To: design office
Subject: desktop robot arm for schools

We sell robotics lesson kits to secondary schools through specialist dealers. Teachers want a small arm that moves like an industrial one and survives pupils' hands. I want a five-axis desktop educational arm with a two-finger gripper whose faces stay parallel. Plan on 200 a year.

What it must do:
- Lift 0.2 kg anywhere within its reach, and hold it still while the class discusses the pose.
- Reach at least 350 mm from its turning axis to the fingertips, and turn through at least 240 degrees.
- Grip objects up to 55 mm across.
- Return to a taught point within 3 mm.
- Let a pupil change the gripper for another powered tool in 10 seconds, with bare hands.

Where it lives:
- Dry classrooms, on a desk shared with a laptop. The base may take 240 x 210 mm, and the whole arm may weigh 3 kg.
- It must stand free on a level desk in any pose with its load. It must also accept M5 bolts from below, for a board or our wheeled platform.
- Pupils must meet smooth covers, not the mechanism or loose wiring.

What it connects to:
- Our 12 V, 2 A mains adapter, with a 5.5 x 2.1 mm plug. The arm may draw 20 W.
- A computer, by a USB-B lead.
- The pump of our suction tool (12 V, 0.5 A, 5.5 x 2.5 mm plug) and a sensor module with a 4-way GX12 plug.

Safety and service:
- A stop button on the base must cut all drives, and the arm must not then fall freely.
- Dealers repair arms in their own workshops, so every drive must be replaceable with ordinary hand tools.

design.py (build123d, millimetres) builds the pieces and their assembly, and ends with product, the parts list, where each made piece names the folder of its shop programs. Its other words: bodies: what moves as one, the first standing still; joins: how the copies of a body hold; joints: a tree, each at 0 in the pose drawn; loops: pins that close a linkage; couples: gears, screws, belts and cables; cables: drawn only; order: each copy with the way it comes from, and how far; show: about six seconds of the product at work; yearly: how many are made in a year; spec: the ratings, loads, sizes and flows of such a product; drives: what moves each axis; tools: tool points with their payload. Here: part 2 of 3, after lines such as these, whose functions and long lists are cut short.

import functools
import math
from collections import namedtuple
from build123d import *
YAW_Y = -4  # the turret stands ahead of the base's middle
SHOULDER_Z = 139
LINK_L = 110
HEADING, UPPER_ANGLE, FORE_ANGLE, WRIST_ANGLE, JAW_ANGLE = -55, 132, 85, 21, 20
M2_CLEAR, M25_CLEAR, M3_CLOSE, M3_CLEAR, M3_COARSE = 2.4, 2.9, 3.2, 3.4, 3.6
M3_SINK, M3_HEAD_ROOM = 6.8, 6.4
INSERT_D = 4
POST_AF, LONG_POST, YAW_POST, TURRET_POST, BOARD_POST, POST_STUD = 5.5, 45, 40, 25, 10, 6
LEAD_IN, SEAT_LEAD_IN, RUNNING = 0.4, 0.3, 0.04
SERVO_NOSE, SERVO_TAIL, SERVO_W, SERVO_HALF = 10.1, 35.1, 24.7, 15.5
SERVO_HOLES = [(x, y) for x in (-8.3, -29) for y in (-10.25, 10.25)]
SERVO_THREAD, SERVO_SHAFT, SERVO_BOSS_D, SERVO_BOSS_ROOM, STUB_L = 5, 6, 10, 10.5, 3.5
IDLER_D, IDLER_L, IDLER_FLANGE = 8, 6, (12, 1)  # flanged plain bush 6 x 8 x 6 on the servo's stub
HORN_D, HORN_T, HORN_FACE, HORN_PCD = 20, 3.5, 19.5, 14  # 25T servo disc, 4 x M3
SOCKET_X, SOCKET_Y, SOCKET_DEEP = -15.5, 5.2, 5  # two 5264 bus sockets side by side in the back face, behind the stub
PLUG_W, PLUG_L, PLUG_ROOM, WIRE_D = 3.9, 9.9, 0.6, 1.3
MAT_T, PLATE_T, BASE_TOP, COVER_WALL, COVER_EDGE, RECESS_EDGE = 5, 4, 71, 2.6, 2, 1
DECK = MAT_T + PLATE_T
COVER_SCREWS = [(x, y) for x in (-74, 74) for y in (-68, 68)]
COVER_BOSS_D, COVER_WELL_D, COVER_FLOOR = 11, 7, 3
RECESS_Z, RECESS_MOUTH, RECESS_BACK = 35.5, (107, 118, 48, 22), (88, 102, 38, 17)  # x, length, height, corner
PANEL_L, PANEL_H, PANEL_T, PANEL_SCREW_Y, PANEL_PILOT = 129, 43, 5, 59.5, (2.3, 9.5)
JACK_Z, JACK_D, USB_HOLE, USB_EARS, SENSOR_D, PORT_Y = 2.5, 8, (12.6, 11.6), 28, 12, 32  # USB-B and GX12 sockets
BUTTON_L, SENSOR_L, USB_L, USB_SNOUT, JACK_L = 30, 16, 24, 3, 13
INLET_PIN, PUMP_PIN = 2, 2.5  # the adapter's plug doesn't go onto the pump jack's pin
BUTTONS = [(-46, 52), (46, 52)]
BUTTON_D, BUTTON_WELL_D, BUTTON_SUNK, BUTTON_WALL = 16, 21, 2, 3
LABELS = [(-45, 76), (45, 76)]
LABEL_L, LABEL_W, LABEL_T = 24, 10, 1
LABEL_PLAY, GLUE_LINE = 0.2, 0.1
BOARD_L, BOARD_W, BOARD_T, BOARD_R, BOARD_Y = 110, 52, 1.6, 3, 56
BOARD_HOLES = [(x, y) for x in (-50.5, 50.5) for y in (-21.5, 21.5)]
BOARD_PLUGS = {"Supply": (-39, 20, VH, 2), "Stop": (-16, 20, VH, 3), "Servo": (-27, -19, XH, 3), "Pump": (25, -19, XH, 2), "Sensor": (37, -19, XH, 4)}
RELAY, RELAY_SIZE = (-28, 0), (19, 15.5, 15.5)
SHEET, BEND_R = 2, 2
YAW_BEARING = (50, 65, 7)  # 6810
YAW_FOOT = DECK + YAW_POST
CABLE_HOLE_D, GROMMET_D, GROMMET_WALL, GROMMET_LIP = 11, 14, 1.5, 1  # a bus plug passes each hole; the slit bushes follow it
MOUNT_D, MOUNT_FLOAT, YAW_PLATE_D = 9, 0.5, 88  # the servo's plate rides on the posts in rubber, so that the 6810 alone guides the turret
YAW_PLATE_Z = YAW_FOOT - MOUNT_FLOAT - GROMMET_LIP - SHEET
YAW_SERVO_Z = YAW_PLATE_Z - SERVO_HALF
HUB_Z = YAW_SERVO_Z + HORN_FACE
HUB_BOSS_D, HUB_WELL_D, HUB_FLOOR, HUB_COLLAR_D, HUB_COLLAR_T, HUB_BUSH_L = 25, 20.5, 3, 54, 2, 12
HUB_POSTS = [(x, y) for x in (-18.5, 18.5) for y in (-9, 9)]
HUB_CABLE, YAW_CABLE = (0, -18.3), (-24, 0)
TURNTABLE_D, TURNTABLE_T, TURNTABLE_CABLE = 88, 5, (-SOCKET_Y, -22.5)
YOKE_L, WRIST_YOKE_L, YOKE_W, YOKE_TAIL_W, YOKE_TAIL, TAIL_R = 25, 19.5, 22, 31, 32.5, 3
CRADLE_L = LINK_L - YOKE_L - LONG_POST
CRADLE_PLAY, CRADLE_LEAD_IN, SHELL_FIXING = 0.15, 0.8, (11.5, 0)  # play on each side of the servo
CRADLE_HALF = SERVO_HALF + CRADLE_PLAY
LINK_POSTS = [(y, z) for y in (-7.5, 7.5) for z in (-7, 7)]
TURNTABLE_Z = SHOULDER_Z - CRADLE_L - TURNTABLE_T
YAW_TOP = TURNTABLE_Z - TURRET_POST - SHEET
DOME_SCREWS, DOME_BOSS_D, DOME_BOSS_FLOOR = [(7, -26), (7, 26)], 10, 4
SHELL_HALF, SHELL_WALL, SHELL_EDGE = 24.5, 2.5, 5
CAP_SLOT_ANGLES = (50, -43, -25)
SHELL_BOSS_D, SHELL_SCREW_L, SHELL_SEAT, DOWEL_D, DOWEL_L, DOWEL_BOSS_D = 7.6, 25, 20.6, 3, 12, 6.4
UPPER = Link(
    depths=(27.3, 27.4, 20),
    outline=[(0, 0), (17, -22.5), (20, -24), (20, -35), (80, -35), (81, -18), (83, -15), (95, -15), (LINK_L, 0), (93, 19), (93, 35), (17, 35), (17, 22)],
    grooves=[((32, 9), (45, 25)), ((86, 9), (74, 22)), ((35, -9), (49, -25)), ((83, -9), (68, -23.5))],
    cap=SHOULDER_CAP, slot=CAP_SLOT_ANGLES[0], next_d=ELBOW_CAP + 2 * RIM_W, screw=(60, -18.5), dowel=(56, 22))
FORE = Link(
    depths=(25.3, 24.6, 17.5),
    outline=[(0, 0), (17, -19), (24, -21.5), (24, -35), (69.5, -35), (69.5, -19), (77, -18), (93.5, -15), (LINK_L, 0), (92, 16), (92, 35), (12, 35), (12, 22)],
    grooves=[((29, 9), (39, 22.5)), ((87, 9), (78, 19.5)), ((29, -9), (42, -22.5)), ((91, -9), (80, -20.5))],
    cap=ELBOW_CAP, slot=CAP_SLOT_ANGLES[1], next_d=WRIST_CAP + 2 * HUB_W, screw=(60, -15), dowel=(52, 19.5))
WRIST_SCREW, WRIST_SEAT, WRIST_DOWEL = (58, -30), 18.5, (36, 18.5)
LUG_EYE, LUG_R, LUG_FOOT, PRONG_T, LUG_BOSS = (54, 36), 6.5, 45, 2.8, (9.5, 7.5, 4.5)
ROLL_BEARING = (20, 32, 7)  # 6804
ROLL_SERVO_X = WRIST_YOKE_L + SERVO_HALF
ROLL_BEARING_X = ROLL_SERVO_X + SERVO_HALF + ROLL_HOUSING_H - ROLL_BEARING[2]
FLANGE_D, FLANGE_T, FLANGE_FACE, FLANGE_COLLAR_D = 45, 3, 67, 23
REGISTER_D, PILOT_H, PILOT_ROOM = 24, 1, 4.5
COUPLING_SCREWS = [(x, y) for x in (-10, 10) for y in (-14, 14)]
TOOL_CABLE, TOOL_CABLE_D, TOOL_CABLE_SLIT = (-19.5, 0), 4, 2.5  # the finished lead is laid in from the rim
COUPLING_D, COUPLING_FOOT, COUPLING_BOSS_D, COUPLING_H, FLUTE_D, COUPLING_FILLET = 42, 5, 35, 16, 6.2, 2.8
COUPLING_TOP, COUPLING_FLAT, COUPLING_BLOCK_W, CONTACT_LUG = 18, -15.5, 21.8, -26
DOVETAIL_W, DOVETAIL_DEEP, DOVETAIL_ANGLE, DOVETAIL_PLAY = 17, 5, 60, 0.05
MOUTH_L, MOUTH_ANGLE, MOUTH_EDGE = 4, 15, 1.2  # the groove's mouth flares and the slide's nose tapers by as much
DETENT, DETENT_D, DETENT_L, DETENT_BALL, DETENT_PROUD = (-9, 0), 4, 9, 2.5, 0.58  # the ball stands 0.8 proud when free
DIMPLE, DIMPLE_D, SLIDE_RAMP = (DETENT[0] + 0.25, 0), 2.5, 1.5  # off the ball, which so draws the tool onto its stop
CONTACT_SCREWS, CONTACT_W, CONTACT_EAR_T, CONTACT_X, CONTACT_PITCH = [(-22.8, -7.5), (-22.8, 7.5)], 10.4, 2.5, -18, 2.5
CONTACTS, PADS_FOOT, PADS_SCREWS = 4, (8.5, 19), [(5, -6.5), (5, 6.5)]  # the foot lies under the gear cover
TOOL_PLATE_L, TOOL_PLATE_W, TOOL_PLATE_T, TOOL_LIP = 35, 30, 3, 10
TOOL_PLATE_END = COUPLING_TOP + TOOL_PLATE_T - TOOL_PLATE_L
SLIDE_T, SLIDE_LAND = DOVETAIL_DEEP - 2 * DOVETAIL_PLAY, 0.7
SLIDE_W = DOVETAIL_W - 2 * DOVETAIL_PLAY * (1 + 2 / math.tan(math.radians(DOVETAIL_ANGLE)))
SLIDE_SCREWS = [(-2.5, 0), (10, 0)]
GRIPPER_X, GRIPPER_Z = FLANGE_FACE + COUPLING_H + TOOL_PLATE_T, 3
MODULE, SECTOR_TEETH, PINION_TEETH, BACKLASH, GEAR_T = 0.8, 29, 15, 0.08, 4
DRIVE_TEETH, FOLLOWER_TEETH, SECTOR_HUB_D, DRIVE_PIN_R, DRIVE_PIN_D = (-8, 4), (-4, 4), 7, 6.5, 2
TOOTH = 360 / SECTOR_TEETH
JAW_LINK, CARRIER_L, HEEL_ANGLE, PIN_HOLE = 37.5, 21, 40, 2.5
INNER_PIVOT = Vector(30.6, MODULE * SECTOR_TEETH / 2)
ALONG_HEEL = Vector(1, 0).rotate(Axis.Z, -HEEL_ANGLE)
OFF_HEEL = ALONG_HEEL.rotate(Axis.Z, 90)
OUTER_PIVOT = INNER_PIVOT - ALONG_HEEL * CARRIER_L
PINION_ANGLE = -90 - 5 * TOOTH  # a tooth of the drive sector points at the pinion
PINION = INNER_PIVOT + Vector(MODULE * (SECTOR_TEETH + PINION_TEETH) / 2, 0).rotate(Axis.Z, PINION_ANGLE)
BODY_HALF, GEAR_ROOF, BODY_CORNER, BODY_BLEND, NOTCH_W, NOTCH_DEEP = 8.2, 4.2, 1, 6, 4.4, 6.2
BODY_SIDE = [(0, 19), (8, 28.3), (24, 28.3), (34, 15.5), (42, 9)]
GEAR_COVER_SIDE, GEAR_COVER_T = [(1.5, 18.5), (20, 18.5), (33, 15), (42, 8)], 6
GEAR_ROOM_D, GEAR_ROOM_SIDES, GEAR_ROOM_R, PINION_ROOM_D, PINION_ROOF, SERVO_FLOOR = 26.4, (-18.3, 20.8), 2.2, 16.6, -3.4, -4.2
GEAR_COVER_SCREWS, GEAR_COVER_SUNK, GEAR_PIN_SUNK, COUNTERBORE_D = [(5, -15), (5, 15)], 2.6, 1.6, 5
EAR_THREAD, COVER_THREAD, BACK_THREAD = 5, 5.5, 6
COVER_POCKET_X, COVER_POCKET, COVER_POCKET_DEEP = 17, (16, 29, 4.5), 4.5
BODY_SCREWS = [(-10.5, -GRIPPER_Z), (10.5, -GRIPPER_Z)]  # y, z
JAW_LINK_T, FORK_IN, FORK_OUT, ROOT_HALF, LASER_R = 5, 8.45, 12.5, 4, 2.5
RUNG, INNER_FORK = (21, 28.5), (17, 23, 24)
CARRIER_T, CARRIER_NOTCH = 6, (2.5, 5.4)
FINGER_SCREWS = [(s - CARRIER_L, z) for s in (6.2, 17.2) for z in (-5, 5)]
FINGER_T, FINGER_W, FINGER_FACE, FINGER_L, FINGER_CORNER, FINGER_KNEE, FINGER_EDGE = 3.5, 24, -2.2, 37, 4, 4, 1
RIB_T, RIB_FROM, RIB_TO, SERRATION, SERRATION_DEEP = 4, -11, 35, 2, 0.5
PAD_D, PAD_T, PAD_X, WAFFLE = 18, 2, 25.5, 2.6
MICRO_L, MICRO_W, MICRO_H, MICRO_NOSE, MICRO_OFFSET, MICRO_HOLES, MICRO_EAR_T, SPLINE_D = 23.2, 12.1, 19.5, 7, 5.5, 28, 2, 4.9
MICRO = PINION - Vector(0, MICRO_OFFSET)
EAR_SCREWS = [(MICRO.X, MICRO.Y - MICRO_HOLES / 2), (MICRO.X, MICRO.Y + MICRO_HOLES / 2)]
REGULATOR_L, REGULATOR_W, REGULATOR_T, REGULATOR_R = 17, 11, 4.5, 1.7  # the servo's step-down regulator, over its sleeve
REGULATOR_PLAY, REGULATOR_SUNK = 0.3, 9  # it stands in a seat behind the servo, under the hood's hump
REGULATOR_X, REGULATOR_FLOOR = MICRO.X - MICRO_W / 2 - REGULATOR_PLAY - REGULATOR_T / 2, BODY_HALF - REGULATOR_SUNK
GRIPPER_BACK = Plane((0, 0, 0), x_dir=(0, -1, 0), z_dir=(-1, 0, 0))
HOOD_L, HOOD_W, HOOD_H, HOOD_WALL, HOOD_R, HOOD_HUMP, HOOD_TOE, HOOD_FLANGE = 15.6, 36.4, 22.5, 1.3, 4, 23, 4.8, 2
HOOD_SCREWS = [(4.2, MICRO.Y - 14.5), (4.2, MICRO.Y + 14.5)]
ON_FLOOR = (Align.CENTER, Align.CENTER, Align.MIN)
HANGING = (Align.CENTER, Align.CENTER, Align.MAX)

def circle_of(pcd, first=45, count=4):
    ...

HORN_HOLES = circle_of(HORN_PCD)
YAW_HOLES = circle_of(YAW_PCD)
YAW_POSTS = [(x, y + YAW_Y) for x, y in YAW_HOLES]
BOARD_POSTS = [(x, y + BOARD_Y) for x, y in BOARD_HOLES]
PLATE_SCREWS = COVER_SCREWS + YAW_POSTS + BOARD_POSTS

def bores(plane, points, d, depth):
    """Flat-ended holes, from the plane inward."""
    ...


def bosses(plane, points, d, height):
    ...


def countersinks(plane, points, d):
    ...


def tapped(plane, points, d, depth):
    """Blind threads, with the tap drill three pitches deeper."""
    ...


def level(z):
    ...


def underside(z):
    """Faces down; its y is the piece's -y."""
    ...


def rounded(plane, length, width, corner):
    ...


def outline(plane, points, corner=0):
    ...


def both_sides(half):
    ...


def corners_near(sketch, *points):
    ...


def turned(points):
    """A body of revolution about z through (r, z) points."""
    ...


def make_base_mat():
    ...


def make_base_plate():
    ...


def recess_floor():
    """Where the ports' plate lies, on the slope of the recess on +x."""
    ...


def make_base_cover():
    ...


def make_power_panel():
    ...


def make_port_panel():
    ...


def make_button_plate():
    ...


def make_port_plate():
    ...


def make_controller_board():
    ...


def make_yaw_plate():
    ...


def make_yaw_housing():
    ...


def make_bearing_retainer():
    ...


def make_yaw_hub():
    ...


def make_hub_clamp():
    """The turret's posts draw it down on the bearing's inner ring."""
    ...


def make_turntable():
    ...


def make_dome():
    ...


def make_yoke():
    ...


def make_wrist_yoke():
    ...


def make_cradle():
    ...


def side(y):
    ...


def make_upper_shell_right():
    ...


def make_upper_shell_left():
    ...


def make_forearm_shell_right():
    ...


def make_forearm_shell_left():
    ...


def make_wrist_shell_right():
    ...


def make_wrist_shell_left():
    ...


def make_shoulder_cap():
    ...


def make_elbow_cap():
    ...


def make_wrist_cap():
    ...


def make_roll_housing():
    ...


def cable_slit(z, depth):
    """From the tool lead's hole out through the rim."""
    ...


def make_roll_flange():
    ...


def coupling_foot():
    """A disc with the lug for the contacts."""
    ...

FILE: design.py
def coupling_boss():
    """A fluted boss, with the block that the tool's lip stops on."""
    with BuildSketch() as s:
        Circle(COUPLING_BOSS_D / 2)
        Rectangle(COUPLING_TOP, COUPLING_BLOCK_W, align=(Align.MIN, Align.CENTER))
        with Locations((COUPLING_FLAT, 0)):
            Rectangle(COUPLING_D, COUPLING_D, align=(Align.MAX, Align.CENTER), mode=Mode.SUBTRACT)
        with Locations(*COUPLING_SCREWS):
            Circle(FLUTE_D / 2, mode=Mode.SUBTRACT)
        for way in (1, -1):
            with Locations((COUPLING_SCREWS[-1][0], way * (COUPLING_SCREWS[-1][1] - FLUTE_D / 2))):
                Rectangle(COUPLING_D, COUPLING_D, align=(Align.MIN, Align.MIN if way > 0 else Align.MAX), mode=Mode.SUBTRACT)
    return s.sketch


def dovetail(x, floor, depth, width):
    neck = width / 2 - depth / math.tan(math.radians(DOVETAIL_ANGLE))
    return outline(Plane.YZ.offset(x), [(-width / 2, floor), (width / 2, floor), (neck, floor + depth), (-neck, floor + depth)])


def flank(x, floor, y, inside):
    """A flank of the dovetail that slants outward along x by MOUTH_ANGLE from its foot at (x, y), with a strip of what lies inside or outside of it."""
    way, run = math.copysign(1, y), DOVETAIL_DEEP / math.tan(math.radians(DOVETAIL_ANGLE))
    foot, far = Plane((x, y, floor), x_dir=polar(1, way * (MOUTH_ANGLE - 90)), z_dir=polar(-way, way * MOUTH_ANGLE)), 2 * run if inside else -run
    with BuildPart() as p:
        extrude(outline(foot, [(0, 0), (run, DOVETAIL_DEEP), (far, DOVETAIL_DEEP), (far, 0)]), 2 * MOUTH_L, both=True)
    return p.part


def make_coupling():
    floor = COUPLING_H - DOVETAIL_DEEP
    with BuildPart() as p:
        extrude(coupling_foot(), COUPLING_FOOT, dir=(0, 0, 1))
        extrude(coupling_boss(), COUPLING_H, dir=(0, 0, 1))
        extrude(dovetail(0, floor, DOVETAIL_DEEP, DOVETAIL_W), COUPLING_D, both=True, mode=Mode.SUBTRACT)
        # the mouth leads the slide in sideways, and the bevel above it the tool plate
        for way in (1, -1):
            add(flank(COUPLING_TOP - MOUTH_L, floor, way * DOVETAIL_W / 2, inside=True), mode=Mode.SUBTRACT)
        bevel = [(COUPLING_TOP, COUPLING_H), (COUPLING_TOP - MOUTH_EDGE, COUPLING_H), (COUPLING_TOP, COUPLING_H - MOUTH_EDGE)]
        extrude(outline(Plane.XZ, bevel), COUPLING_D, both=True, mode=Mode.SUBTRACT)
        bores(underside(0), [(0, 0)], REGISTER_D, PILOT_ROOM)
        bores(level(floor), [DETENT], DETENT_D, floor)
        bores(level(COUPLING_FOOT), COUPLING_SCREWS, M25_CLEAR, COUPLING_FOOT)
        cable_slit(COUPLING_FOOT, COUPLING_FOOT)
        bores(level(COUPLING_FOOT), CONTACT_SCREWS, 2, COUPLING_FOOT)
    return p.part


def make_dovetail_slide():
    """Its face on the tool plate is z = 0."""
    with BuildPart() as p:
        extrude(dovetail(TOOL_PLATE_END, -SLIDE_T, SLIDE_T, SLIDE_W), COUPLING_TOP - TOOL_PLATE_END, dir=(1, 0, 0))
        Box(4 * TOOL_PLATE_L, SLIDE_W - SLIDE_LAND, 4 * SLIDE_T, mode=Mode.INTERSECT)
        for way in (1, -1):
            add(flank(TOOL_PLATE_END + MOUTH_L, -SLIDE_T, way * SLIDE_W / 2, inside=False), mode=Mode.SUBTRACT)
        ramp = [(TOOL_PLATE_END, -SLIDE_T), (TOOL_PLATE_END + SLIDE_RAMP, -SLIDE_T), (TOOL_PLATE_END, SLIDE_RAMP - SLIDE_T)]
        extrude(outline(Plane.XZ, ramp), SLIDE_W, both=True, mode=Mode.SUBTRACT)
        bores(level(0), SLIDE_SCREWS, M3_CLEAR, SLIDE_T)
        countersinks(underside(-SLIDE_T), SLIDE_SCREWS, M3_SINK)
        countersinks(underside(-SLIDE_T), [DIMPLE], DIMPLE_D)
    return p.part


def make_tool_plate():
    """Its lip stops on the coupling's block, and stands out on both sides of it for finger and thumb to draw the tool off."""
    top, t = COUPLING_TOP + TOOL_PLATE_T, TOOL_PLATE_T
    to_body = [(z + GRIPPER_Z, y) for y, z in BODY_SCREWS]
    with BuildPart() as p:
        extrude(outline(Plane.XZ, [(TOOL_PLATE_END, 0), (COUPLING_TOP, 0), (COUPLING_TOP, t - TOOL_LIP), (top, t - TOOL_LIP), (top, t), (TOOL_PLATE_END, t)]), TOOL_PLATE_W / 2, both=True)
        bores(level(t), SLIDE_SCREWS, 3, t)
        bores(level(t), to_body, M3_CLEAR, t)
        countersinks(underside(0), to_body, M3_SINK)
    return p.part


# ================================================================ gripper
def notched_outline(half):
    """The plan of the body or its cover, with the notch for the servo's lead."""
    with BuildSketch() as s:
        add(outline(Plane.XY, both_sides(half)))
        fillet(corners_near(s, *both_sides(half[-2:-1])), BODY_BLEND)
        fillet(corners_near(s, *both_sides(half[:-2] + half[-1:])), BODY_CORNER)
        SlotOverall(2 * NOTCH_DEEP, NOTCH_W, mode=Mode.SUBTRACT)
    return s.sketch


def gear_room():
    x, y, r = INNER_PIVOT.X, INNER_PIVOT.Y, GEAR_ROOM_D / 2
    low, high = GEAR_ROOM_SIDES
    with BuildSketch() as s:
        with Locations((x, y), (x, -y)):
            Circle(r)
        with Locations((x + r - 2, 0)):
            Rectangle(2 * r + 12, 4 * r)
        with Locations((0, low)):
            Rectangle(6 * r, high - low, align=(Align.MIN, Align.MIN), mode=Mode.INTERSECT)
        with Locations((x, 0)):
            Rectangle(2 * r, 2 * y)
        fillet([v for v in s.vertices() if v.X < x and min(abs(v.Y - low), abs(v.Y - high)) < 0.01], GEAR_ROOM_R)
    return s.sketch


def servo_pocket():
    return rounded(Plane(MICRO), MICRO_W + 0.3, MICRO_L + 0.3, 1.7)


def regulator_seat():
    """Open toward the servo's pocket; the lead's notch comes up through its floor."""
    back = REGULATOR_X - REGULATOR_T / 2 - REGULATOR_PLAY
    return rounded(Plane(((back + MICRO.X) / 2, 0, 0)), MICRO.X - back, REGULATOR_W + 2 * REGULATOR_PLAY, REGULATOR_R)


def mirrored(point):
    return [(point.X, point.Y), (point.X, -point.Y)]


def make_gripper_body():
    top = level(BODY_HALF)
    with BuildPart() as p:
        extrude(notched_outline(BODY_SIDE), BODY_HALF, both=True)
        extrude(gear_room().moved(Pos(0, 0, GEAR_ROOF)), BODY_HALF + GEAR_ROOF, dir=(0, 0, -1), mode=Mode.SUBTRACT)
        extrude(servo_pocket().moved(Pos(0, 0, BODY_HALF)), BODY_HALF - SERVO_FLOOR, dir=(0, 0, -1), mode=Mode.SUBTRACT)
        extrude(regulator_seat().moved(Pos(0, 0, BODY_HALF)), REGULATOR_SUNK, dir=(0, 0, -1), mode=Mode.SUBTRACT)
        bores(level(PINION_ROOF), [(PINION.X, PINION.Y)], PINION_ROOM_D, BODY_HALF)
        bores(top, mirrored(OUTER_PIVOT) + mirrored(INNER_PIVOT), PIN_HOLE, 2 * BODY_HALF)
        tapped(top, EAR_SCREWS + HOOD_SCREWS, 2, EAR_THREAD)
        tapped(underside(-BODY_HALF), GEAR_COVER_SCREWS, 2.5, COVER_THREAD)
        tapped(GRIPPER_BACK, BODY_SCREWS, 3, BACK_THREAD)
    return p.part


def gear_cover_pocket():
    """Lightens the hand, and clears the pinion's screw."""
    return rounded(Plane((COVER_POCKET_X, 0, 0)), *COVER_POCKET)


def make_gear_cover():
    """Its face on the body is z = 0."""
    bottom = underside(-GEAR_COVER_T)
    with BuildPart() as p:
        extrude(notched_outline(GEAR_COVER_SIDE), GEAR_COVER_T, dir=(0, 0, -1))
        bores(bottom, mirrored(INNER_PIVOT), PIN_HOLE, GEAR_COVER_T)
        bores(bottom, mirrored(INNER_PIVOT), COUNTERBORE_D, GEAR_PIN_SUNK)
        bores(bottom, GEAR_COVER_SCREWS, M25_CLEAR, GEAR_COVER_T)
        bores(bottom, GEAR_COVER_SCREWS, COUNTERBORE_D, GEAR_COVER_SUNK)
        bores(bottom, PADS_SCREWS, 2, GEAR_COVER_T)
        extrude(gear_cover_pocket(), -COVER_POCKET_DEEP, mode=Mode.SUBTRACT)
    return p.part


def outer_link_outline():
    back, front = -JAW_LINK_T / 2, JAW_LINK + JAW_LINK_T / 2
    half = [(RUNG[0], FORK_IN), (back, FORK_IN), (back, FORK_OUT), (front, FORK_OUT), (front, FORK_IN), (RUNG[1], FORK_IN)]
    with BuildSketch() as s:
        add(outline(Plane.XY, both_sides(half)))
        fillet(corners_near(s, *both_sides([half[0], half[-1]])), LASER_R)
    return s.sketch


def inner_link_outline():
    back, front, (neck, shoulder, crotch) = -JAW_LINK_T / 2, JAW_LINK + JAW_LINK_T / 2, INNER_FORK
    half = [(back, ROOT_HALF), (neck, ROOT_HALF), (shoulder, FORK_OUT), (front, FORK_OUT), (front, FORK_IN), (crotch, FORK_IN)]
    with BuildSketch() as s:
        add(outline(Plane.XY, both_sides(half)))
        fillet(corners_near(s, *both_sides([half[1], half[2], half[5]])), LASER_R)
    return s.sketch


def carrier_outline():
    back, front, (deep, wide) = -CARRIER_L - CARRIER_T / 2, CARRIER_T / 2, CARRIER_NOTCH
    half = [(deep - CARRIER_L, wide / 2), (back, wide / 2), (back, BODY_HALF), (front, BODY_HALF), (front, wide / 2), (-deep, wide / 2)]
    with BuildSketch() as s:
        add(outline(Plane.XY, both_sides(half)))
        fillet(corners_near(s, *both_sides([half[0], half[-1]])), LASER_R)
    return s.sketch


def pinned_plate(sketch, thick, start, end):
    """A plate on edge, rounded about its two pins."""
    with BuildPart() as p:
        extrude(Plane.XZ * sketch, thick / 2, both=True)
        with BuildSketch(), Locations(((start + end) / 2, 0)):
            SlotCenterToCenter(end - start, thick)
        extrude(amount=FORK_OUT + 1, both=True, mode=Mode.INTERSECT)
        bores(level(FORK_OUT), [(start, 0), (end, 0)], PIN_HOLE, 2 * FORK_OUT)
    return p.part


def make_outer_link():
    return pinned_plate(outer_link_outline(), JAW_LINK_T, 0, JAW_LINK)


def make_inner_link():
    with BuildPart() as p:
        add(pinned_plate(inner_link_outline(), JAW_LINK_T, 0, JAW_LINK))
        bores(level(ROOT_HALF), [(DRIVE_PIN_R, 0)], DRIVE_PIN_D, 2 * ROOT_HALF)
    return p.part


def make_finger_carrier():
    with BuildPart() as p:
        add(pinned_plate(carrier_outline(), CARRIER_T, -CARRIER_L, 0))
        bores(side(CARRIER_T / 2), FINGER_SCREWS, 3, CARRIER_T)
    return p.part


def polar(r, degrees):
    return Vector(r, 0).rotate(Axis.Z, degrees)


@functools.cache
def gear_outline(teeth):
    """Involute teeth of 20 degrees; one is centred on +x."""
    pitch_r, pressure = MODULE * teeth / 2, math.radians(20)
    base, root, tip = pitch_r * math.cos(pressure), pitch_r - 1.25 * MODULE, pitch_r + MODULE

    def half(r):
        a = math.acos(min(base / r, 1))
        return math.degrees((math.pi * MODULE / 2 - BACKLASH) / (2 * pitch_r) + math.tan(pressure) - pressure - math.tan(a) + a)

    with BuildSketch() as s:
        with BuildLine():
            for k in range(teeth):
                a = 360 * k / teeth
                for way in (-1, 1):
                    Line(polar(root, a + way * half(base)), polar(base, a + way * half(base)))
                    ThreePointArc(*(polar(r, a + way * half(r)) for r in (base, pitch_r, tip)))
                ThreePointArc(*(polar(tip, a + way * half(tip)) for way in (-1, 0, 1)))
                ThreePointArc(polar(root, a + half(base)), polar(root, a + 180 / teeth), polar(root, a + 360 / teeth - half(base)))
        make_face()
    return s.sketch


DRIVE_ARM, FOLLOWER_ARM = 90 + JAW_ANGLE, -90 - JAW_ANGLE + TOOTH / 2  # where the link lies on each sector


def sector_blank(teeth, arm):
    first, last, tip = (teeth[0] - 0.5) * TOOTH, (teeth[1] + 0.5) * TOOTH, MODULE * (SECTOR_TEETH / 2 + 1)
    with BuildSketch() as s:
        with BuildLine():
            ThreePointArc(polar(tip, first), polar(tip, (first + last) / 2), polar(tip, last))
            Polyline(polar(tip, last), (0, 0), polar(tip, first))
        make_face()
        with Locations(polar(DRIVE_PIN_R / 2, arm)):
            SlotCenterToCenter(DRIVE_PIN_R, SECTOR_HUB_D, rotation=arm)
        fillet([v for v in s.vertices() if 1 < math.hypot(v.X, v.Y) < tip - 1 and any((Vector(v) - polar(math.hypot(v.X, v.Y), a)).length < 0.01 for a in (first, last))], 1)
    return s.sketch


def sector(teeth, arm):
    pin = polar(DRIVE_PIN_R, arm)
    with BuildPart() as p:
        extrude(sector_blank(teeth, arm), GEAR_T, dir=(0, 0, 1))
        extrude(gear_outline(SECTOR_TEETH), GEAR_T, dir=(0, 0, 1), mode=Mode.INTERSECT)
        bores(level(GEAR_T), [(0, 0)], PIN_HOLE, GEAR_T)
        bores(level(GEAR_T), [(pin.X, pin.Y)], DRIVE_PIN_D, GEAR_T)
    return p.part


def make_drive_sector():
    return sector(DRIVE_TEETH, DRIVE_ARM)


def make_follower_sector():
    return sector(FOLLOWER_TEETH, FOLLOWER_ARM)


def finger_plan(thick):
    """From the inner link's pin: the heel lies on the carrier, the blade runs along x."""
    def face(t):
        heel, y = OFF_HEEL * (CARRIER_T / 2 + t), FINGER_FACE + t
        return [heel - ALONG_HEEL * (CARRIER_L + 0.5), heel + ALONG_HEEL * ((y - heel.Y) / ALONG_HEEL.Y), Vector(FINGER_L, y)]
    return face(0) + face(thick)[::-1]


def finger_rib():
    start, end = OFF_HEEL * (CARRIER_T / 2 + FINGER_T) + ALONG_HEEL * RIB_FROM, Vector(RIB_TO, FINGER_FACE + FINGER_T)
    ridge = Plane(start, x_dir=(0, 0, 1), z_dir=end - start)
    with BuildPart() as p:
        with BuildSketch(ridge), Locations((0, 7)):
            SlotOverall(14, RIB_T, rotation=90)
        extrude(amount=(end - start).length)
        inner = finger_plan(FINGER_T / 2)[3:]
        extrude(outline(Plane.XY, [*inner, (FINGER_L, 30)]), RIB_T, both=True, mode=Mode.INTERSECT)
    return p.part

def make_finger():
    plan = finger_plan(FINGER_T)
    heel = Plane(OFF_HEEL * (CARRIER_T / 2), x_dir=ALONG_HEEL, z_dir=-OFF_HEEL)
    with BuildPart() as p:
        with BuildSketch() as s:
            add(outline(Plane.XY, plan))
            fillet(corners_near(s, (plan[4].X, plan[4].Y)), FINGER_KNEE)
            fillet(corners_near(s, *((plan[k].X, plan[k].Y) for k in (0, 2, 3, 5))), FINGER_EDGE)
        extrude(amount=FINGER_W / 2, both=True)
        for end, outward in ((plan[0], -ALONG_HEEL), (plan[2], Vector(1, 0))):
            with BuildSketch(Plane(end, x_dir=outward, z_dir=outward.rotate(Axis.Z, 90))), Locations((0, FINGER_W / 2), (0, -FINGER_W / 2)):
                Rectangle(FINGER_CORNER * math.sqrt(2), FINGER_CORNER * math.sqrt(2), rotation=45)
            extrude(amount=FINGER_T + 1, both=True, mode=Mode.SUBTRACT)
        add(finger_rib())
        with BuildSketch(), Locations(*[(x, FINGER_FACE) for x in range(10, FINGER_L - 1, SERRATION)]):
            Rectangle(SERRATION_DEEP * math.sqrt(2), SERRATION_DEEP * math.sqrt(2), rotation=45)
        extrude(amount=FINGER_W, both=True, mode=Mode.SUBTRACT)
        bores(side(-FINGER_FACE), [(PAD_X, 0)], PAD_D + 0.4, SERRATION_DEEP + 0.1)
        bores(heel, FINGER_SCREWS, M3_CLEAR, FINGER_T + 1)
    return p.part


def make_servo_hood():
    """Stands on the gripper body at z = 0."""
    front, back = MICRO.X + HOOD_L / 2, 1.5
    with BuildPart() as p:
        with BuildSketch():
            with Locations(MICRO):
                RectangleRounded(HOOD_L, HOOD_W, HOOD_R)
            with Locations(((back + MICRO.X) / 2, MICRO.Y)):
                RectangleRounded(MICRO.X - back, HOOD_HUMP, HOOD_R)
        extrude(amount=HOOD_H)
        fillet(p.edges().group_by(Axis.Z)[-1], 2)
        extrude(outline(side(-MICRO.Y), [(front - 1, 0), (front + HOOD_TOE, 0), (front - 1, HOOD_H - 0.5)]), HOOD_HUMP / 2 + 1, both=True)
        extrude(rounded(Plane(((back + MICRO.X) / 2, MICRO.Y, 0)), MICRO.X - back, HOOD_W - 1.4, 3), HOOD_FLANGE)
        extrude(rounded(Plane(MICRO), HOOD_L - 2 * HOOD_WALL, HOOD_W - 2 * HOOD_WALL, HOOD_R - HOOD_WALL), HOOD_H - 2, mode=Mode.SUBTRACT)
        extrude(rounded(Plane(((back + HOOD_WALL + MICRO.X) / 2, MICRO.Y, 0)), MICRO.X - back - HOOD_WALL, HOOD_HUMP - 2 * HOOD_WALL, HOOD_R - HOOD_WALL), HOOD_H - 2, mode=Mode.SUBTRACT)
        bores(level(HOOD_FLANGE), HOOD_SCREWS, M2_CLEAR, HOOD_FLANGE)
    return p.part


# ================================================================ bought parts
def make_servo_case():
    with BuildPart() as p:
        with BuildSketch() as s:
            with Locations(((SERVO_NOSE - SERVO_TAIL) / 2, 0)):
                Rectangle(SERVO_NOSE + SERVO_TAIL, SERVO_W)
            chamfer(s.vertices().group_by(Axis.X)[-1], 3)
            fillet(s.vertices().group_by(Axis.X)[0], 2)
        extrude(amount=SERVO_HALF, both=True)
        chamfer(p.edges().group_by(Axis.Z)[0] + p.edges().group_by(Axis.Z)[-1], LEAD_IN)
        for face in (level(SERVO_HALF), underside(-SERVO_HALF)):
            bosses(face, [(0, 0)], SERVO_BOSS_D, HORN_FACE - HORN_T - SERVO_HALF)
            bores(face, SERVO_HOLES, 2, SERVO_THREAD)
        bosses(underside(-SERVO_HALF), [(0, 0)], SERVO_SHAFT - RUNNING, STUB_L)
        chamfer(p.edges().group_by(Axis.Z)[0], SEAT_LEAD_IN)
        bores(level(HORN_FACE), [(0, 0)], SERVO_SHAFT, 14)
        with Locations((SOCKET_X, SOCKET_Y, -SERVO_HALF), (SOCKET_X, -SOCKET_Y, -SERVO_HALF)):
            Box(PLUG_W, PLUG_L, SOCKET_DEEP, align=ON_FLOOR, mode=Mode.SUBTRACT)
    return p.part


def make_servo_horn():
    # disc, spline, centre screw and output shaft are drawn as one
    with BuildPart() as p:
        bosses(underside(HORN_FACE), [(0, 0)], HORN_D, HORN_T)
        chamfer(p.edges().group_by(Axis.Z)[-1], SEAT_LEAD_IN)
        bosses(underside(HORN_FACE), [(0, 0)], SERVO_SHAFT - RUNNING, 13.5)
        bores(level(HORN_FACE), HORN_HOLES, 3, HORN_T)
    return p.part


def make_bus_plug():
    with BuildPart() as p:
        Box(PLUG_W + 0.04, PLUG_L, SOCKET_DEEP, align=HANGING)
    return p.part


def make_idler_bush():
    """Its flange stands on z = 0."""
    r, bore, (flange, thick) = IDLER_D / 2 + 0.02, SERVO_SHAFT / 2 + 0.01, IDLER_FLANGE
    end = thick - IDLER_L
    return turned([(bore, end), (r - SEAT_LEAD_IN, end), (r, end + 1), (r, 0), (flange / 2, 0), (flange / 2, thick), (bore, thick)])


def header_size(name, wall=0):
    _, _, series, ways = BOARD_PLUGS[name]
    return (ways - 1) * series.pitch + series.rim - 2 * wall, series.width - 2 * wall, series


def make_header(name):
    # a shroud without its pins and latch
    *outside, series = header_size(name)
    with BuildPart() as p:
        Box(*outside, series.height, align=ON_FLOOR)
        with Locations((0, 0, 2)):
            Box(*header_size(name, 0.8)[:2], series.height, align=ON_FLOOR, mode=Mode.SUBTRACT)
    return p.part


def make_header_plug(name):
    length, width, series = header_size(name, 0.8)
    with BuildPart() as p, Locations((0, 0, 2)):
        Box(length, width + 0.04, series.mated - 2, align=ON_FLOOR)
    return p.part


def make_relay():
    # a case without its pins
    with BuildPart() as p:
        Box(*RELAY_SIZE, align=ON_FLOOR)
    return p.part


def make_micro_servo_case():
    """Output down; its ears stand on z = 0, and the axis is z."""
    middle = Plane((0, -MICRO_OFFSET, 0))
    with BuildPart() as p:
        extrude(rounded(middle.offset(-MICRO_NOSE), MICRO_W, MICRO_L, 1.7), MICRO_NOSE + MICRO_H)
        extrude(rounded(middle, MICRO_W, MICRO_HOLES + 4.4, 3), MICRO_EAR_T)
        bosses(underside(-MICRO_NOSE), [(0, 0)], 11, 4.7)
        bores(underside(-MICRO_NOSE - 4.7), [(0, 0)], SPLINE_D + 0.05, 7)
        bores(middle.offset(MICRO_EAR_T), [(0, -MICRO_HOLES / 2), (0, MICRO_HOLES / 2)], 2.2, MICRO_EAR_T)
    return p.part


SPLINE_TIP = -BODY_HALF - ROOT_HALF - GEAR_T + 1


def make_micro_servo_spline():
    with BuildPart() as p:
        bosses(level(SPLINE_TIP), [(0, 0)], SPLINE_D, 10)
        bores(underside(SPLINE_TIP), [(0, 0)], 2, 6)
    return p.part


def make_regulator():
    """Its input end stands on z = 0, and the output leaves at the top."""
    # board, parts and sleeve are drawn as one
    with BuildPart() as p:
        extrude(rounded(Plane.XY, REGULATOR_T, REGULATOR_W, REGULATOR_R), REGULATOR_L)
        chamfer(p.edges().group_by(Axis.Z)[0] + p.edges().group_by(Axis.Z)[-1], SEAT_LEAD_IN)
    return p.part


def make_servo_pinion():
    with BuildPart() as p:
        extrude(gear_outline(PINION_TEETH), GEAR_T, dir=(0, 0, 1))
        bores(level(GEAR_T), [(0, 0)], SPLINE_D, GEAR_T - 1)
        bores(level(GEAR_T), [(0, 0)], M2_CLEAR, GEAR_T)
    return p.part


def make_finger_pad():
    cells = [(i * WAFFLE, j * WAFFLE) for i in range(-3, 4) for j in range(-3, 4) if math.hypot(i, j) * WAFFLE < PAD_D / 2 - 1.4]
    with BuildPart() as p:
        Cylinder(PAD_D / 2, PAD_T, align=ON_FLOOR)
        with Locations(level(PAD_T)), Locations(*cells):
            Box(WAFFLE - 0.9, WAFFLE - 0.9, 0.7, align=HANGING, mode=Mode.SUBTRACT)
    return p.part


def make_contact_block():
    """In the coupling's coordinates: spring pins that point up."""
    face = COUPLING_H - 3
    with BuildPart() as p:
        with Locations((CONTACT_LUG, 0, COUPLING_FOOT)):
            Box(9, COUPLING_BLOCK_W, CONTACT_EAR_T, align=(Align.MIN, Align.CENTER, Align.MIN))
        with Locations((CONTACT_X - 1, 0, COUPLING_FOOT)):
            Box(4, CONTACT_W, face + 1.5 - COUPLING_FOOT, align=(Align.MAX, Align.CENTER, Align.MIN))
        bosses(Plane.YZ.offset(CONTACT_X - 1), [((k - (CONTACTS - 1) / 2) * CONTACT_PITCH, face) for k in range(CONTACTS)], 1.4, 1)
        bores(level(COUPLING_FOOT + CONTACT_EAR_T), CONTACT_SCREWS, 2.2, CONTACT_EAR_T)
    return p.part


def make_contact_pads():
    """In the gripper's coordinates: the foot is screwed under the gear cover, and the nose reaches back past the tool plate's end."""
    face, top, foot = CONTACT_X - GRIPPER_Z, TOOL_PLATE_END - GRIPPER_Z - 0.2, -BODY_HALF - GEAR_COVER_T
    with BuildPart() as p:
        with Locations((GEAR_COVER_SIDE[0][0], 0, face)):
            Box(GEAR_COVER_SIDE[0][0] + TOOL_PLATE_T + 4, CONTACT_W, top - face, align=(Align.MAX, Align.CENTER, Align.MIN))
        chamfer(p.edges().filter_by(Axis.X).group_by(Axis.Z)[0], 0.5)
        with Locations((0.2, 0, foot)):
            Box(*PADS_FOOT, CONTACT_EAR_T, align=(Align.MIN, Align.CENTER, Align.MAX))
            Box(2.5, CONTACT_W, foot - face - 1, align=(Align.MIN, Align.CENTER, Align.MAX))
        bores(level(foot), PADS_SCREWS, 2.2, CONTACT_EAR_T)
    return p.part


def make_detent_body():
    """Its mouth is z = 0."""
    with BuildPart() as p:
        Cylinder(DETENT_D / 2, DETENT_L, align=HANGING)
        bores(level(0), [(0, 0)], DETENT_BALL, 4)
        with Locations((0, 0, -DETENT_L)):
            Box(0.6, DETENT_D, 1.6, mode=Mode.SUBTRACT)
    return p.part


def make_detent_ball():
    with BuildPart() as p:
        with Locations((0, 0, DETENT_PROUD - DETENT_BALL / 2)):
            Sphere(DETENT_BALL / 2)
    return p.part


def make_ring(inside, outside, width):
    with BuildPart() as p:
        Cylinder(outside / 2, width, align=ON_FLOOR)
        bores(level(width), [(0, 0)], inside, width)
    return p.part


def make_hexagon(flats, height, bore):
    with BuildPart() as p:
        with BuildSketch():
            RegularPolygon(flats / 2, 6, major_radius=False)
            Circle(bore / 2, mode=Mode.SUBTRACT)
        extrude(amount=height)
    return p.part


def make_stud_post():
    with BuildPart() as p:
        with BuildSketch():
            RegularPolygon(POST_AF / 2, 6, major_radius=False)
        extrude(amount=TURRET_POST)
        Cylinder(1.5, POST_STUD, align=HANGING)
        bores(level(TURRET_POST), [(0, 0)], 3, 8)
    return p.part


def make_screw(kind, d, length):
    head, high = {"button": (1.9 * d, 0.55 * d), "pan": ({2: 4, 2.9: 5.5, 3: 5.6}.get(d), 0.8 * d), "cap": (1.5 * d + 0.75, d), "sunk": (2.24 * d, 0)}[kind]
    r = head / 2
    with BuildPart() as p:
        with BuildSketch(Plane.XZ):
            with BuildLine():
                Polyline((0, high), (0, -length), (0.38 * d, -length), (d / 2, 0.12 * d - length), (d / 2, 0 if high else d / 2 - r), (r, 0))
                if kind == "sunk":
                    Line((r, 0), (0, 0))
                elif kind == "cap":
                    Polyline((r, 0), (r, 0.9 * high), (0.9 * r, high), (0, high))
                else:
                    rim, flat = (0.15 * high, 0.4 * r) if kind == "button" else (0.45 * high, 0.57 * r)
                    Line((r, 0), (r, rim))
                    RadiusArc((r, rim), (flat, high), -r)
                    Line((flat, high), (0, high))
            make_face()
        revolve(axis=Axis.Z)
        with BuildSketch(level(high)):
            if kind == "pan":
                Rectangle(0.9 * d, 0.22 * d)
                Rectangle(0.22 * d, 0.9 * d)
            else:
                RegularPolygon(0.37 * d, 6)
        extrude(amount=-0.4 * d, mode=Mode.SUBTRACT)
    return p.part


CLIP_GROOVE, CLIP_T, CLIP_LAND, CLIP_PLAY = 1.9, 0.5, 1, 0.3
HINGE_GRIP = 2 * FORK_OUT + CLIP_PLAY
GEAR_GRIP = 2 * BODY_HALF + GEAR_COVER_T - GEAR_PIN_SUNK + CLIP_PLAY


def make_clip_pin(grip):
    """The head's face is z = 0; the groove takes a DIN 6799 1.9 clip."""
    r, g, end = (PIN_HOLE - RUNNING) / 2, CLIP_GROOVE / 2, grip + CLIP_T + 0.05
    return turned([(0, -1.2), (1.8, -1.2), (2.1, -0.8), (2.1, 0), (r, 0), (r, grip), (g, grip), (g, end), (r, end),
                   (r, end + CLIP_LAND - 0.3), (r - 0.3, end + CLIP_LAND), (0, end + CLIP_LAND)])


def make_clip():
    with BuildPart() as p:
        with BuildSketch():
            Circle(2.25)
            Circle(CLIP_GROOVE / 2, mode=Mode.SUBTRACT)
            Rectangle(3, 1.6, align=(Align.MIN, Align.CENTER), mode=Mode.SUBTRACT)
        extrude(amount=CLIP_T)
    return p.part


def make_dowel(d, length):
    return turned([(0, 0), (0.4 * d, 0), (d / 2, 0.1 * d), (d / 2, length - 0.1 * d), (0.4 * d, length), (0, length)])


def make_spring_pin(d, length):
    """As fitted; it is a tenth larger when free."""
    r, bore = d / 2 + 0.02, 0.3 * d
    return turned([(bore, 0), (0.45 * d, 0), (r, 0.25 * d), (r, length - 0.25 * d), (0.45 * d, length), (bore, length)])


def make_insert(length):
    with BuildPart() as p:
        Cylinder(INSERT_D / 2, length, align=HANGING)
        bores(level(0), [(0, 0)], 3, length)
    return p.part


def make_grommet(hole):
    r, lip = hole / 2, GROMMET_LIP
    bore = r - GROMMET_WALL
    return turned([(bore, -lip), (r + lip, -lip), (r + lip, 0), (r, 0), (r, SHEET), (r + lip, SHEET), (r + lip, SHEET + lip), (bore, SHEET + lip)])


def make_cable_bush(length):
    # its slit is drawn shut
    r, lip = CABLE_HOLE_D / 2 + 0.05, GROMMET_LIP
    return turned([(r - 0.8, -lip), (r + lip, -lip), (r + lip, 0), (r, 0), (r, length), (r - 0.8, length)])


def make_button():
    r = BUTTON_D / 2
    return turned([(0, 1.3), (5.4, 1.3), (5.4, 0.6), (6, 0.6), (6, 1.6), (r, 1.6), (r + 1, 0.6), (r + 1, 0), (r, 0), (r, -14), (r - 1, -14), (r - 1, -BUTTON_L), (0, -BUTTON_L)])


def make_jack(pin):
    r = JACK_D / 2
    return turned([(0, -1), (pin / 2, -1), (pin / 2, -7), (2.85, -7), (2.85, 2), (5, 2), (5, 0), (r, 0), (r, -8), (3.25, -8), (3.25, -JACK_L), (0, -JACK_L)])


def make_sensor_socket():
    r = SENSOR_D / 2
    with BuildPart() as p:
        add(turned([(0, 0), (4.6, 0), (4.6, 7), (r, 7), (r, 2), (7.5, 2), (7.5, 0), (r, 0), (r, -9), (4.5, -9), (4.5, -SENSOR_L), (0, -SENSOR_L)]))
        bosses(level(0), circle_of(5), 1, 5)
    return p.part


def make_usb_socket():
    """Its ears lie behind the panel, at z = 0."""
    with BuildPart() as p:
        with BuildSketch():
            SlotCenterToCenter(USB_EARS, 9)
        extrude(amount=-7)
        extrude(rounded(Plane.XY, 18, 16, 2), -USB_L)
        Box(12, 11, USB_SNOUT, align=ON_FLOOR)
        extrude(rounded(level(USB_SNOUT), 8.5, 7.8, 0.8), -9, mode=Mode.SUBTRACT)
        bores(level(0), [(-USB_EARS / 2, 0), (USB_EARS / 2, 0)], 3, 6.5)
    return p.part


# ================================================================ frames of the links
yaw = Pos(0, YAW_Y, 0)
turret = yaw * Rot(0, 0, HEADING)
shoulder = turret * Pos(0, 0, SHOULDER_Z) * Rot(0, -90, 0)
upper = shoulder * Rot(0, 90 - UPPER_ANGLE, 0)
elbow = upper * Pos(LINK_L, 0, 0)
fore = elbow * Rot(0, UPPER_ANGLE - FORE_ANGLE, 0)
pitch = fore * Pos(LINK_L, 0, 0)
wrist = pitch * Rot(0, FORE_ANGLE - WRIST_ANGLE, 0)
gripper = wrist * Pos(GRIPPER_X, 0, GRIPPER_Z)
mounts, links = (shoulder, elbow, pitch), (upper, fore, wrist)

FLIP, TO_LEFT, TO_RIGHT = Rot(180, 0, 0), Rot(-90, 0, 0), Rot(90, 0, 0)
FORWARD = Plane((0, 0, 0), x_dir=(0, 0, 1), z_dir=(1, 0, 0)).location
BACKWARD = FORWARD * FLIP


def along_roll(x):
    return wrist * Pos(x, 0, 0) * FORWARD


yaw_servo = yaw * Pos(0, 0, YAW_SERVO_Z) * Rot(0, 0, 90)
roll_servo = along_roll(ROLL_SERVO_X)
servos = [yaw_servo, *(m * TO_LEFT for m in mounts), roll_servo]
horns = [turret * Pos(0, 0, YAW_SERVO_Z), *(k * TO_LEFT for k in links), roll_servo]
coupling, tool = along_roll(FLANGE_FACE), along_roll(FLANGE_FACE + COUPLING_H)
panels = [Plane((way * (RECESS_BACK[0] - PANEL_T), 0, RECESS_Z), x_dir=(0, way, 0), z_dir=(way, 0, 0)).location for way in (-1, 1)]
board = Pos(0, BOARD_Y, DECK + BOARD_POST)
headers = {name: board * Pos(x, y, BOARD_T) for name, (x, y, _, _) in BOARD_PLUGS.items()}
jaws = (gripper, gripper * FLIP)
inner_links = [j * Pos(INNER_PIVOT) * Rot(0, 0, JAW_ANGLE) for j in jaws]
outer_links = [j * Pos(OUTER_PIVOT) * Rot(0, 0, JAW_ANGLE) for j in jaws]
fingers = [j * Pos(INNER_PIVOT + polar(JAW_LINK, JAW_ANGLE)) for j in jaws]
carriers = [f * Rot(0, 0, -HEEL_ANGLE) for f in fingers]
GEAR_Z = -ROOT_HALF - GEAR_T
micro = gripper * Pos(PINION.X, PINION.Y, BODY_HALF)
hinge_pins = [q for pivot in (OUTER_PIVOT, OUTER_PIVOT + polar(JAW_LINK, JAW_ANGLE), INNER_PIVOT + polar(JAW_LINK, JAW_ANGLE)) for q in mirrored(pivot)]
GEAR_PIN_Z = -BODY_HALF - GEAR_COVER_T + GEAR_PIN_SUNK


def on_face(frame, points, z):
    return [frame * Pos(x, y, z) for x, y in points]


def on_web(frame, x, way):
    return [frame * Pos(x, y, z) * way for y, z in LINK_POSTS]


def on_cheeks(frame, points, y):
    return [frame * Pos(x, way * y, z) * turn for way, turn in ((1, TO_LEFT), (-1, TO_RIGHT)) for x, z in points]


if __name__ == "__main__":
    case, horn, plug, idler = make_servo_case(), make_servo_horn(), make_bus_plug(), make_idler_bush()
    cradle, yoke, long_post, mount = make_cradle(), make_yoke(), make_hexagon(POST_AF, LONG_POST, 3), make_grommet(MOUNT_D)
    yaw_post, board_post, turret_post = make_hexagon(POST_AF, YAW_POST, 3), make_hexagon(POST_AF, BOARD_POST, 3), make_stud_post()
    m3x5, m3x6, m3x8, m3x10, m3x16, m3x30 = (make_screw("button", 3, n) for n in (5, 6, 8, 10, 16, 30))
    sunk, m2x6, m25x8 = make_screw("sunk", 3, 8), make_screw("pan", 2, 6), make_screw("cap", 2.5, 8)
    shell_screw, panel_screw = make_screw("pan", 3, SHELL_SCREW_L), make_screw("pan", 2.9, 13)
    button, button_nut, label, jack_nut = make_button(), make_hexagon(19, 2.5, BUTTON_D), make_button_plate(), make_hexagon(10, 2, JACK_D)
    caps = (make_shoulder_cap(), make_elbow_cap(), make_wrist_cap())
    insert, dowel, drive_pin = make_insert(6), make_dowel(DOWEL_D, DOWEL_L), make_spring_pin(DRIVE_PIN_D, 10)
    inner_link, outer_link, carrier, finger, pad = make_inner_link(), make_outer_link(), make_finger_carrier(), make_finger(), make_finger_pad()
    hinge_pin, gear_pin, clip = make_clip_pin(HINGE_GRIP), make_clip_pin(GEAR_GRIP), make_clip()
    shell_screws = list(zip(links, (UPPER.screw, FORE.screw, WRIST_SCREW), (SHELL_SEAT, SHELL_SEAT, WRIST_SEAT)))
    jacks = [panels[0] * Pos(0, JACK_Z, 0), panels[1] * Pos(-PORT_Y, 0, 0)]
    assembly = Compound(children=[
        Pos(0, 0, MAT_T) * make_base_plate(),  # Base plate-1
        Pos(0, 0, 0) * make_base_mat(),  # Base mat-1
        Pos(0, 0, 0) * make_base_cover(),  # Base cover-1
        *[Pos(x, y, DECK) * long_post for x, y in COVER_SCREWS],  # Cover post
        *[Pos(x, y, DECK) * yaw_post for x, y in YAW_POSTS],  # Yaw post
        *[Pos(x, y, DECK) * board_post for x, y in BOARD_POSTS],  # Board post
        *[Pos(x, y, MAT_T) * FLIP * sunk for x, y in PLATE_SCREWS],  # Plate screw
        *[Pos(x, y, DECK + LONG_POST + COVER_FLOOR) * m3x8 for x, y in COVER_SCREWS],  # Cover screw
        board * make_controller_board(),  # Controller board-1
        *[q * m3x6 for q in on_face(board, BOARD_HOLES, BOARD_T)],  # Board screw
        headers["Supply"] * make_header("Supply"),  # Supply header-1
        headers["Supply"] * make_header_plug("Supply"),  # Supply plug-1
        headers["Stop"] * make_header("Stop"),  # Stop header-1
        headers["Stop"] * make_header_plug("Stop"),  # Stop plug-1
        headers["Servo"] * make_header("Servo"),  # Servo header-1
        headers["Servo"] * make_header_plug("Servo"),  # Servo plug-1
        headers["Pump"] * make_header("Pump"),  # Pump header-1
        headers["Pump"] * make_header_plug("Pump"),  # Pump plug-1
        headers["Sensor"] * make_header("Sensor"),  # Sensor header-1
        headers["Sensor"] * make_header_plug("Sensor"),  # Sensor plug-1
        board * Pos(*RELAY, BOARD_T) * make_relay(),  # Relay-1
        panels[0] * make_power_panel(),  # Power panel-1
        panels[1] * make_port_panel(),  # Port panel-1
        *[q * Pos(y, 0, 0) * FLIP * panel_screw for q in panels for y in (-PANEL_SCREW_Y, PANEL_SCREW_Y)],  # Panel screw
        jacks[0] * Pos(0, 0, PANEL_T) * make_jack(INLET_PIN),  # DC jack-1
        jacks[1] * Pos(0, 0, PANEL_T) * make_jack(PUMP_PIN),  # Pump jack-1
        *[q * FLIP * jack_nut for q in jacks],  # Jack nut
        panels[1] * make_usb_socket(),  # USB socket-1
        *[panels[1] * Pos(x, 0, PANEL_T) * m3x10 for x in (-USB_EARS / 2, USB_EARS / 2)],  # USB screw
        panels[1] * Pos(PORT_Y, 0, PANEL_T) * make_sensor_socket(),  # Sensor socket-1
        panels[1] * Pos(PORT_Y, 0, 0) * FLIP * make_hexagon(15, 2.5, SENSOR_D),  # Sensor nut-1
        Pos(*BUTTONS[0], BASE_TOP - BUTTON_SUNK) * button,  # Power button-1
        Pos(*BUTTONS[1], BASE_TOP - BUTTON_SUNK) * button,  # Stop button-1
        *[Pos(x, y, BASE_TOP - BUTTON_SUNK - BUTTON_WALL) * FLIP * button_nut for x, y in BUTTONS],  # Button nut
        *[Pos(x, y, BASE_TOP - LABEL_T) * label for x, y in LABELS],  # Button plate
        recess_floor().location * Pos(0, 0, GLUE_LINE - LABEL_T / 2) * make_port_plate(),  # Port plate-1
        # servos: yaw, pitch and roll, then the stronger ones of shoulder and elbow
        *[q * case for q in servos[:1] + servos[3:]],  # Servo case
        *[q * horn for q in horns[:1] + horns[3:]],  # Servo horn
        servos[1] * case,  # Shoulder servo case-1
        horns[1] * horn,  # Shoulder servo horn-1
        servos[2] * case,  # Elbow servo case-1
        horns[2] * horn,  # Elbow servo horn-1
        *[s * Pos(x, y, 0) * turn * Pos(0, 0, (CRADLE_HALF if 0 < k < 4 else SERVO_HALF) + SHEET) * m2x6
          for k, s in enumerate(servos) for turn in (Rot(0, 0, 0), FLIP) if k or turn is not FLIP for x, y in SERVO_HOLES],  # Servo screw
        *[s * Pos(SOCKET_X, y, -SERVO_HALF) * FLIP * plug for s in servos for y in (-SOCKET_Y, SOCKET_Y)],  # Bus plug
        # yaw joint and turret
        yaw * Pos(0, 0, YAW_PLATE_Z) * make_yaw_plate(),  # Yaw plate-1
        yaw * Pos(*YAW_CABLE, YAW_PLATE_Z) * make_grommet(GROMMET_D),  # Grommet-1
        *[q * mount for q in on_face(yaw, YAW_HOLES, YAW_PLATE_Z)],  # Mount grommet
        yaw * Pos(0, 0, YAW_FOOT) * make_yaw_housing(),  # Yaw housing-1
        yaw * Pos(0, 0, YAW_TOP - YAW_BEARING[2]) * make_ring(HUB_COLLAR_D + 1, *YAW_BEARING[1:]),  # Yaw bearing outer-1
        yaw * Pos(0, 0, YAW_TOP - YAW_BEARING[2]) * make_ring(YAW_BEARING[0], HUB_COLLAR_D + 0.9, YAW_BEARING[2]),  # Yaw bearing inner-1
        yaw * Pos(0, 0, YAW_TOP) * make_bearing_retainer(),  # Bearing retainer-1
        *[q * m3x30 for q in on_face(yaw, YAW_HOLES, YAW_TOP + SHEET)],  # Yaw screw
        turret * Pos(0, 0, HUB_Z) * make_yaw_hub(),  # Yaw hub-1
        *[q * m3x6 for q in on_face(turret, HORN_HOLES, HUB_Z + HUB_FLOOR)],  # Hub screw
        turret * Pos(0, 0, YAW_TOP) * make_hub_clamp(),  # Hub clamp-1
        *[q * turret_post for q in on_face(turret, HUB_POSTS, YAW_TOP + SHEET)],  # Turret post
        turret * Pos(0, 0, TURNTABLE_Z) * make_turntable(),  # Turntable-1
        turret * Pos(*TURNTABLE_CABLE, TURNTABLE_Z) * make_cable_bush(TURNTABLE_T),  # Cable bush-1
        turret * Pos(*HUB_CABLE, YAW_TOP + SHEET) * FLIP * make_cable_bush(HUB_BUSH_L),  # Long cable bush-1
        *[q * m3x10 for q in on_face(turret, HUB_POSTS, TURNTABLE_Z + TURNTABLE_T)],  # Turntable screw
        turret * make_dome(),  # Dome-1
        *[q * m3x8 for q in on_face(turret, DOME_SCREWS, TURNTABLE_Z + TURNTABLE_T + DOME_BOSS_FLOOR)],  # Dome screw
        # link frames
        *[m * cradle for m in mounts],  # Cradle
        *[q * m3x8 for m in mounts for q in on_web(m, SHEET - CRADLE_L, FORWARD)],  # Cradle screw
        *[k * yoke for k in links[:2]],  # Yoke
        wrist * make_wrist_yoke(),  # Wrist yoke-1
        *[q * long_post for k in links[:2] for q in on_web(k, YOKE_L, FORWARD)],  # Link post
        *[q * m3x8 for k in links[:2] for q in on_web(k, YOKE_L - SHEET, BACKWARD)],  # Yoke screw
        *[k * TO_RIGHT * Pos(0, 0, HORN_FACE + SHEET) * idler for k in links],  # Idler bush
        *[q * m3x5 for k in links for q in on_face(k * TO_LEFT, HORN_HOLES, HORN_FACE + SHEET)],  # Horn screw
        # shells and caps
        upper * make_upper_shell_left(),  # Upper shell left-1
        upper * make_upper_shell_right(),  # Upper shell right-1
        fore * make_forearm_shell_left(),  # Forearm shell left-1
        fore * make_forearm_shell_right(),  # Forearm shell right-1
        wrist * make_wrist_shell_left(),  # Wrist shell left-1
        wrist * make_wrist_shell_right(),  # Wrist shell right-1
        *[q * m3x5 for k in links for q in on_cheeks(k, [SHELL_FIXING], SHELL_HALF)],  # Cheek screw
        *[k * Pos(x, -seat, z) * TO_RIGHT * shell_screw for k, (x, z), seat in shell_screws],  # Shell screw
        *[k * Pos(x, 0, z) * TO_RIGHT * insert for k, (x, z), seat in shell_screws],  # Shell insert
        *[k * Pos(x, DOWEL_L / 2, z) * TO_RIGHT * dowel for k, (x, z) in zip(links, (UPPER.dowel, FORE.dowel, WRIST_DOWEL))],  # Shell dowel
        wrist * Pos(LUG_EYE[0], 2.5 * PRONG_T + LUG_BOSS[2], LUG_EYE[1]) * TO_LEFT * make_insert(4),  # Lug insert-1
        *[q * caps[0] for q in on_cheeks(upper * Rot(0, -CAP_SLOT_ANGLES[0], 0), [(0, 0)], SHELL_HALF)],  # Shoulder cap
        *[q * caps[1] for q in on_cheeks(fore * Rot(0, -CAP_SLOT_ANGLES[1], 0), [(0, 0)], SHELL_HALF)],  # Elbow cap
        *[q * caps[2] for q in on_cheeks(wrist * Rot(0, -CAP_SLOT_ANGLES[2], 0), [(0, 0)], SHELL_HALF)],  # Wrist cap
        # roll joint and coupling
        along_roll(ROLL_SERVO_X + SERVO_HALF) * make_roll_housing(),  # Roll housing-1
        along_roll(ROLL_BEARING_X) * make_ring(23.9, *ROLL_BEARING[1:]),  # Roll bearing outer-1
        along_roll(ROLL_BEARING_X) * make_ring(ROLL_BEARING[0], 23.8, ROLL_BEARING[2]),  # Roll bearing inner-1

        along_roll(ROLL_SERVO_X + HORN_FACE) * make_roll_flange(),  # Roll flange-1
        *[q * m3x16 for q in on_face(coupling, HORN_HOLES, 0)],  # Flange screw
        coupling * make_coupling(),  # Coupling-1
        coupling * Pos(*TOOL_CABLE, -FLANGE_T) * make_ring(TOOL_CABLE_D - 1, TOOL_CABLE_D + 0.1, FLANGE_T + COUPLING_FOOT),  # Cable bush sleeve-1
        *[q * m25x8 for q in on_face(coupling, COUPLING_SCREWS, COUPLING_FOOT)],  # Coupling screw
        coupling * Pos(*DETENT, COUPLING_H - DOVETAIL_DEEP) * make_detent_body(),  # Detent body-1
        coupling * Pos(*DETENT, COUPLING_H - DOVETAIL_DEEP) * make_detent_ball(),  # Detent ball-1
        coupling * make_contact_block(),  # Contact block-1
        *[q * m2x6 for q in on_face(coupling, CONTACT_SCREWS, COUPLING_FOOT + CONTACT_EAR_T)],  # Contact screw
        # gripper
        tool * make_dovetail_slide(),  # Dovetail slide-1
        tool * make_tool_plate(),  # Tool plate-1
        *[q * FLIP * sunk for q in on_face(tool, SLIDE_SCREWS, -SLIDE_T)],  # Slide screw
        *[gripper * Pos(-TOOL_PLATE_T, y, z) * BACKWARD * sunk for y, z in BODY_SCREWS],  # Body screw
        gripper * make_contact_pads(),  # Contact pads-1
        *[q * FLIP * m2x6 for q in on_face(gripper, PADS_SCREWS, -BODY_HALF - GEAR_COVER_T - CONTACT_EAR_T)],  # Pads screw
        gripper * make_gripper_body(),  # Gripper body-1
        gripper * Pos(0, 0, -BODY_HALF) * make_gear_cover(),  # Gear cover-1
        *[q * FLIP * m25x8 for q in on_face(gripper, GEAR_COVER_SCREWS, GEAR_COVER_SUNK - BODY_HALF - GEAR_COVER_T)],  # Gear cover screw
        micro * make_micro_servo_case(),  # Gripper servo case-1
        micro * make_micro_servo_spline(),  # Gripper servo spline-1
        *[q * m2x6 for q in on_face(gripper, EAR_SCREWS, BODY_HALF + MICRO_EAR_T)],  # Ear screw
        gripper * Pos(REGULATOR_X, 0, REGULATOR_FLOOR) * make_regulator(),  # Gripper regulator-1
        gripper * Pos(PINION.X, PINION.Y, GEAR_Z) * Rot(0, 0, PINION_ANGLE) * make_servo_pinion(),  # Servo pinion-1
        gripper * Pos(PINION.X, PINION.Y, GEAR_Z) * FLIP * m2x6,  # Pinion screw-1
        gripper * Pos(0, 0, BODY_HALF) * make_servo_hood(),  # Servo hood-1
        *[q * m2x6 for q in on_face(gripper, HOOD_SCREWS, BODY_HALF + HOOD_FLANGE)],  # Hood screw
        gripper * Pos(INNER_PIVOT.X, INNER_PIVOT.Y, GEAR_Z) * Rot(0, 0, JAW_ANGLE - DRIVE_ARM) * make_drive_sector(),  # Drive sector-1
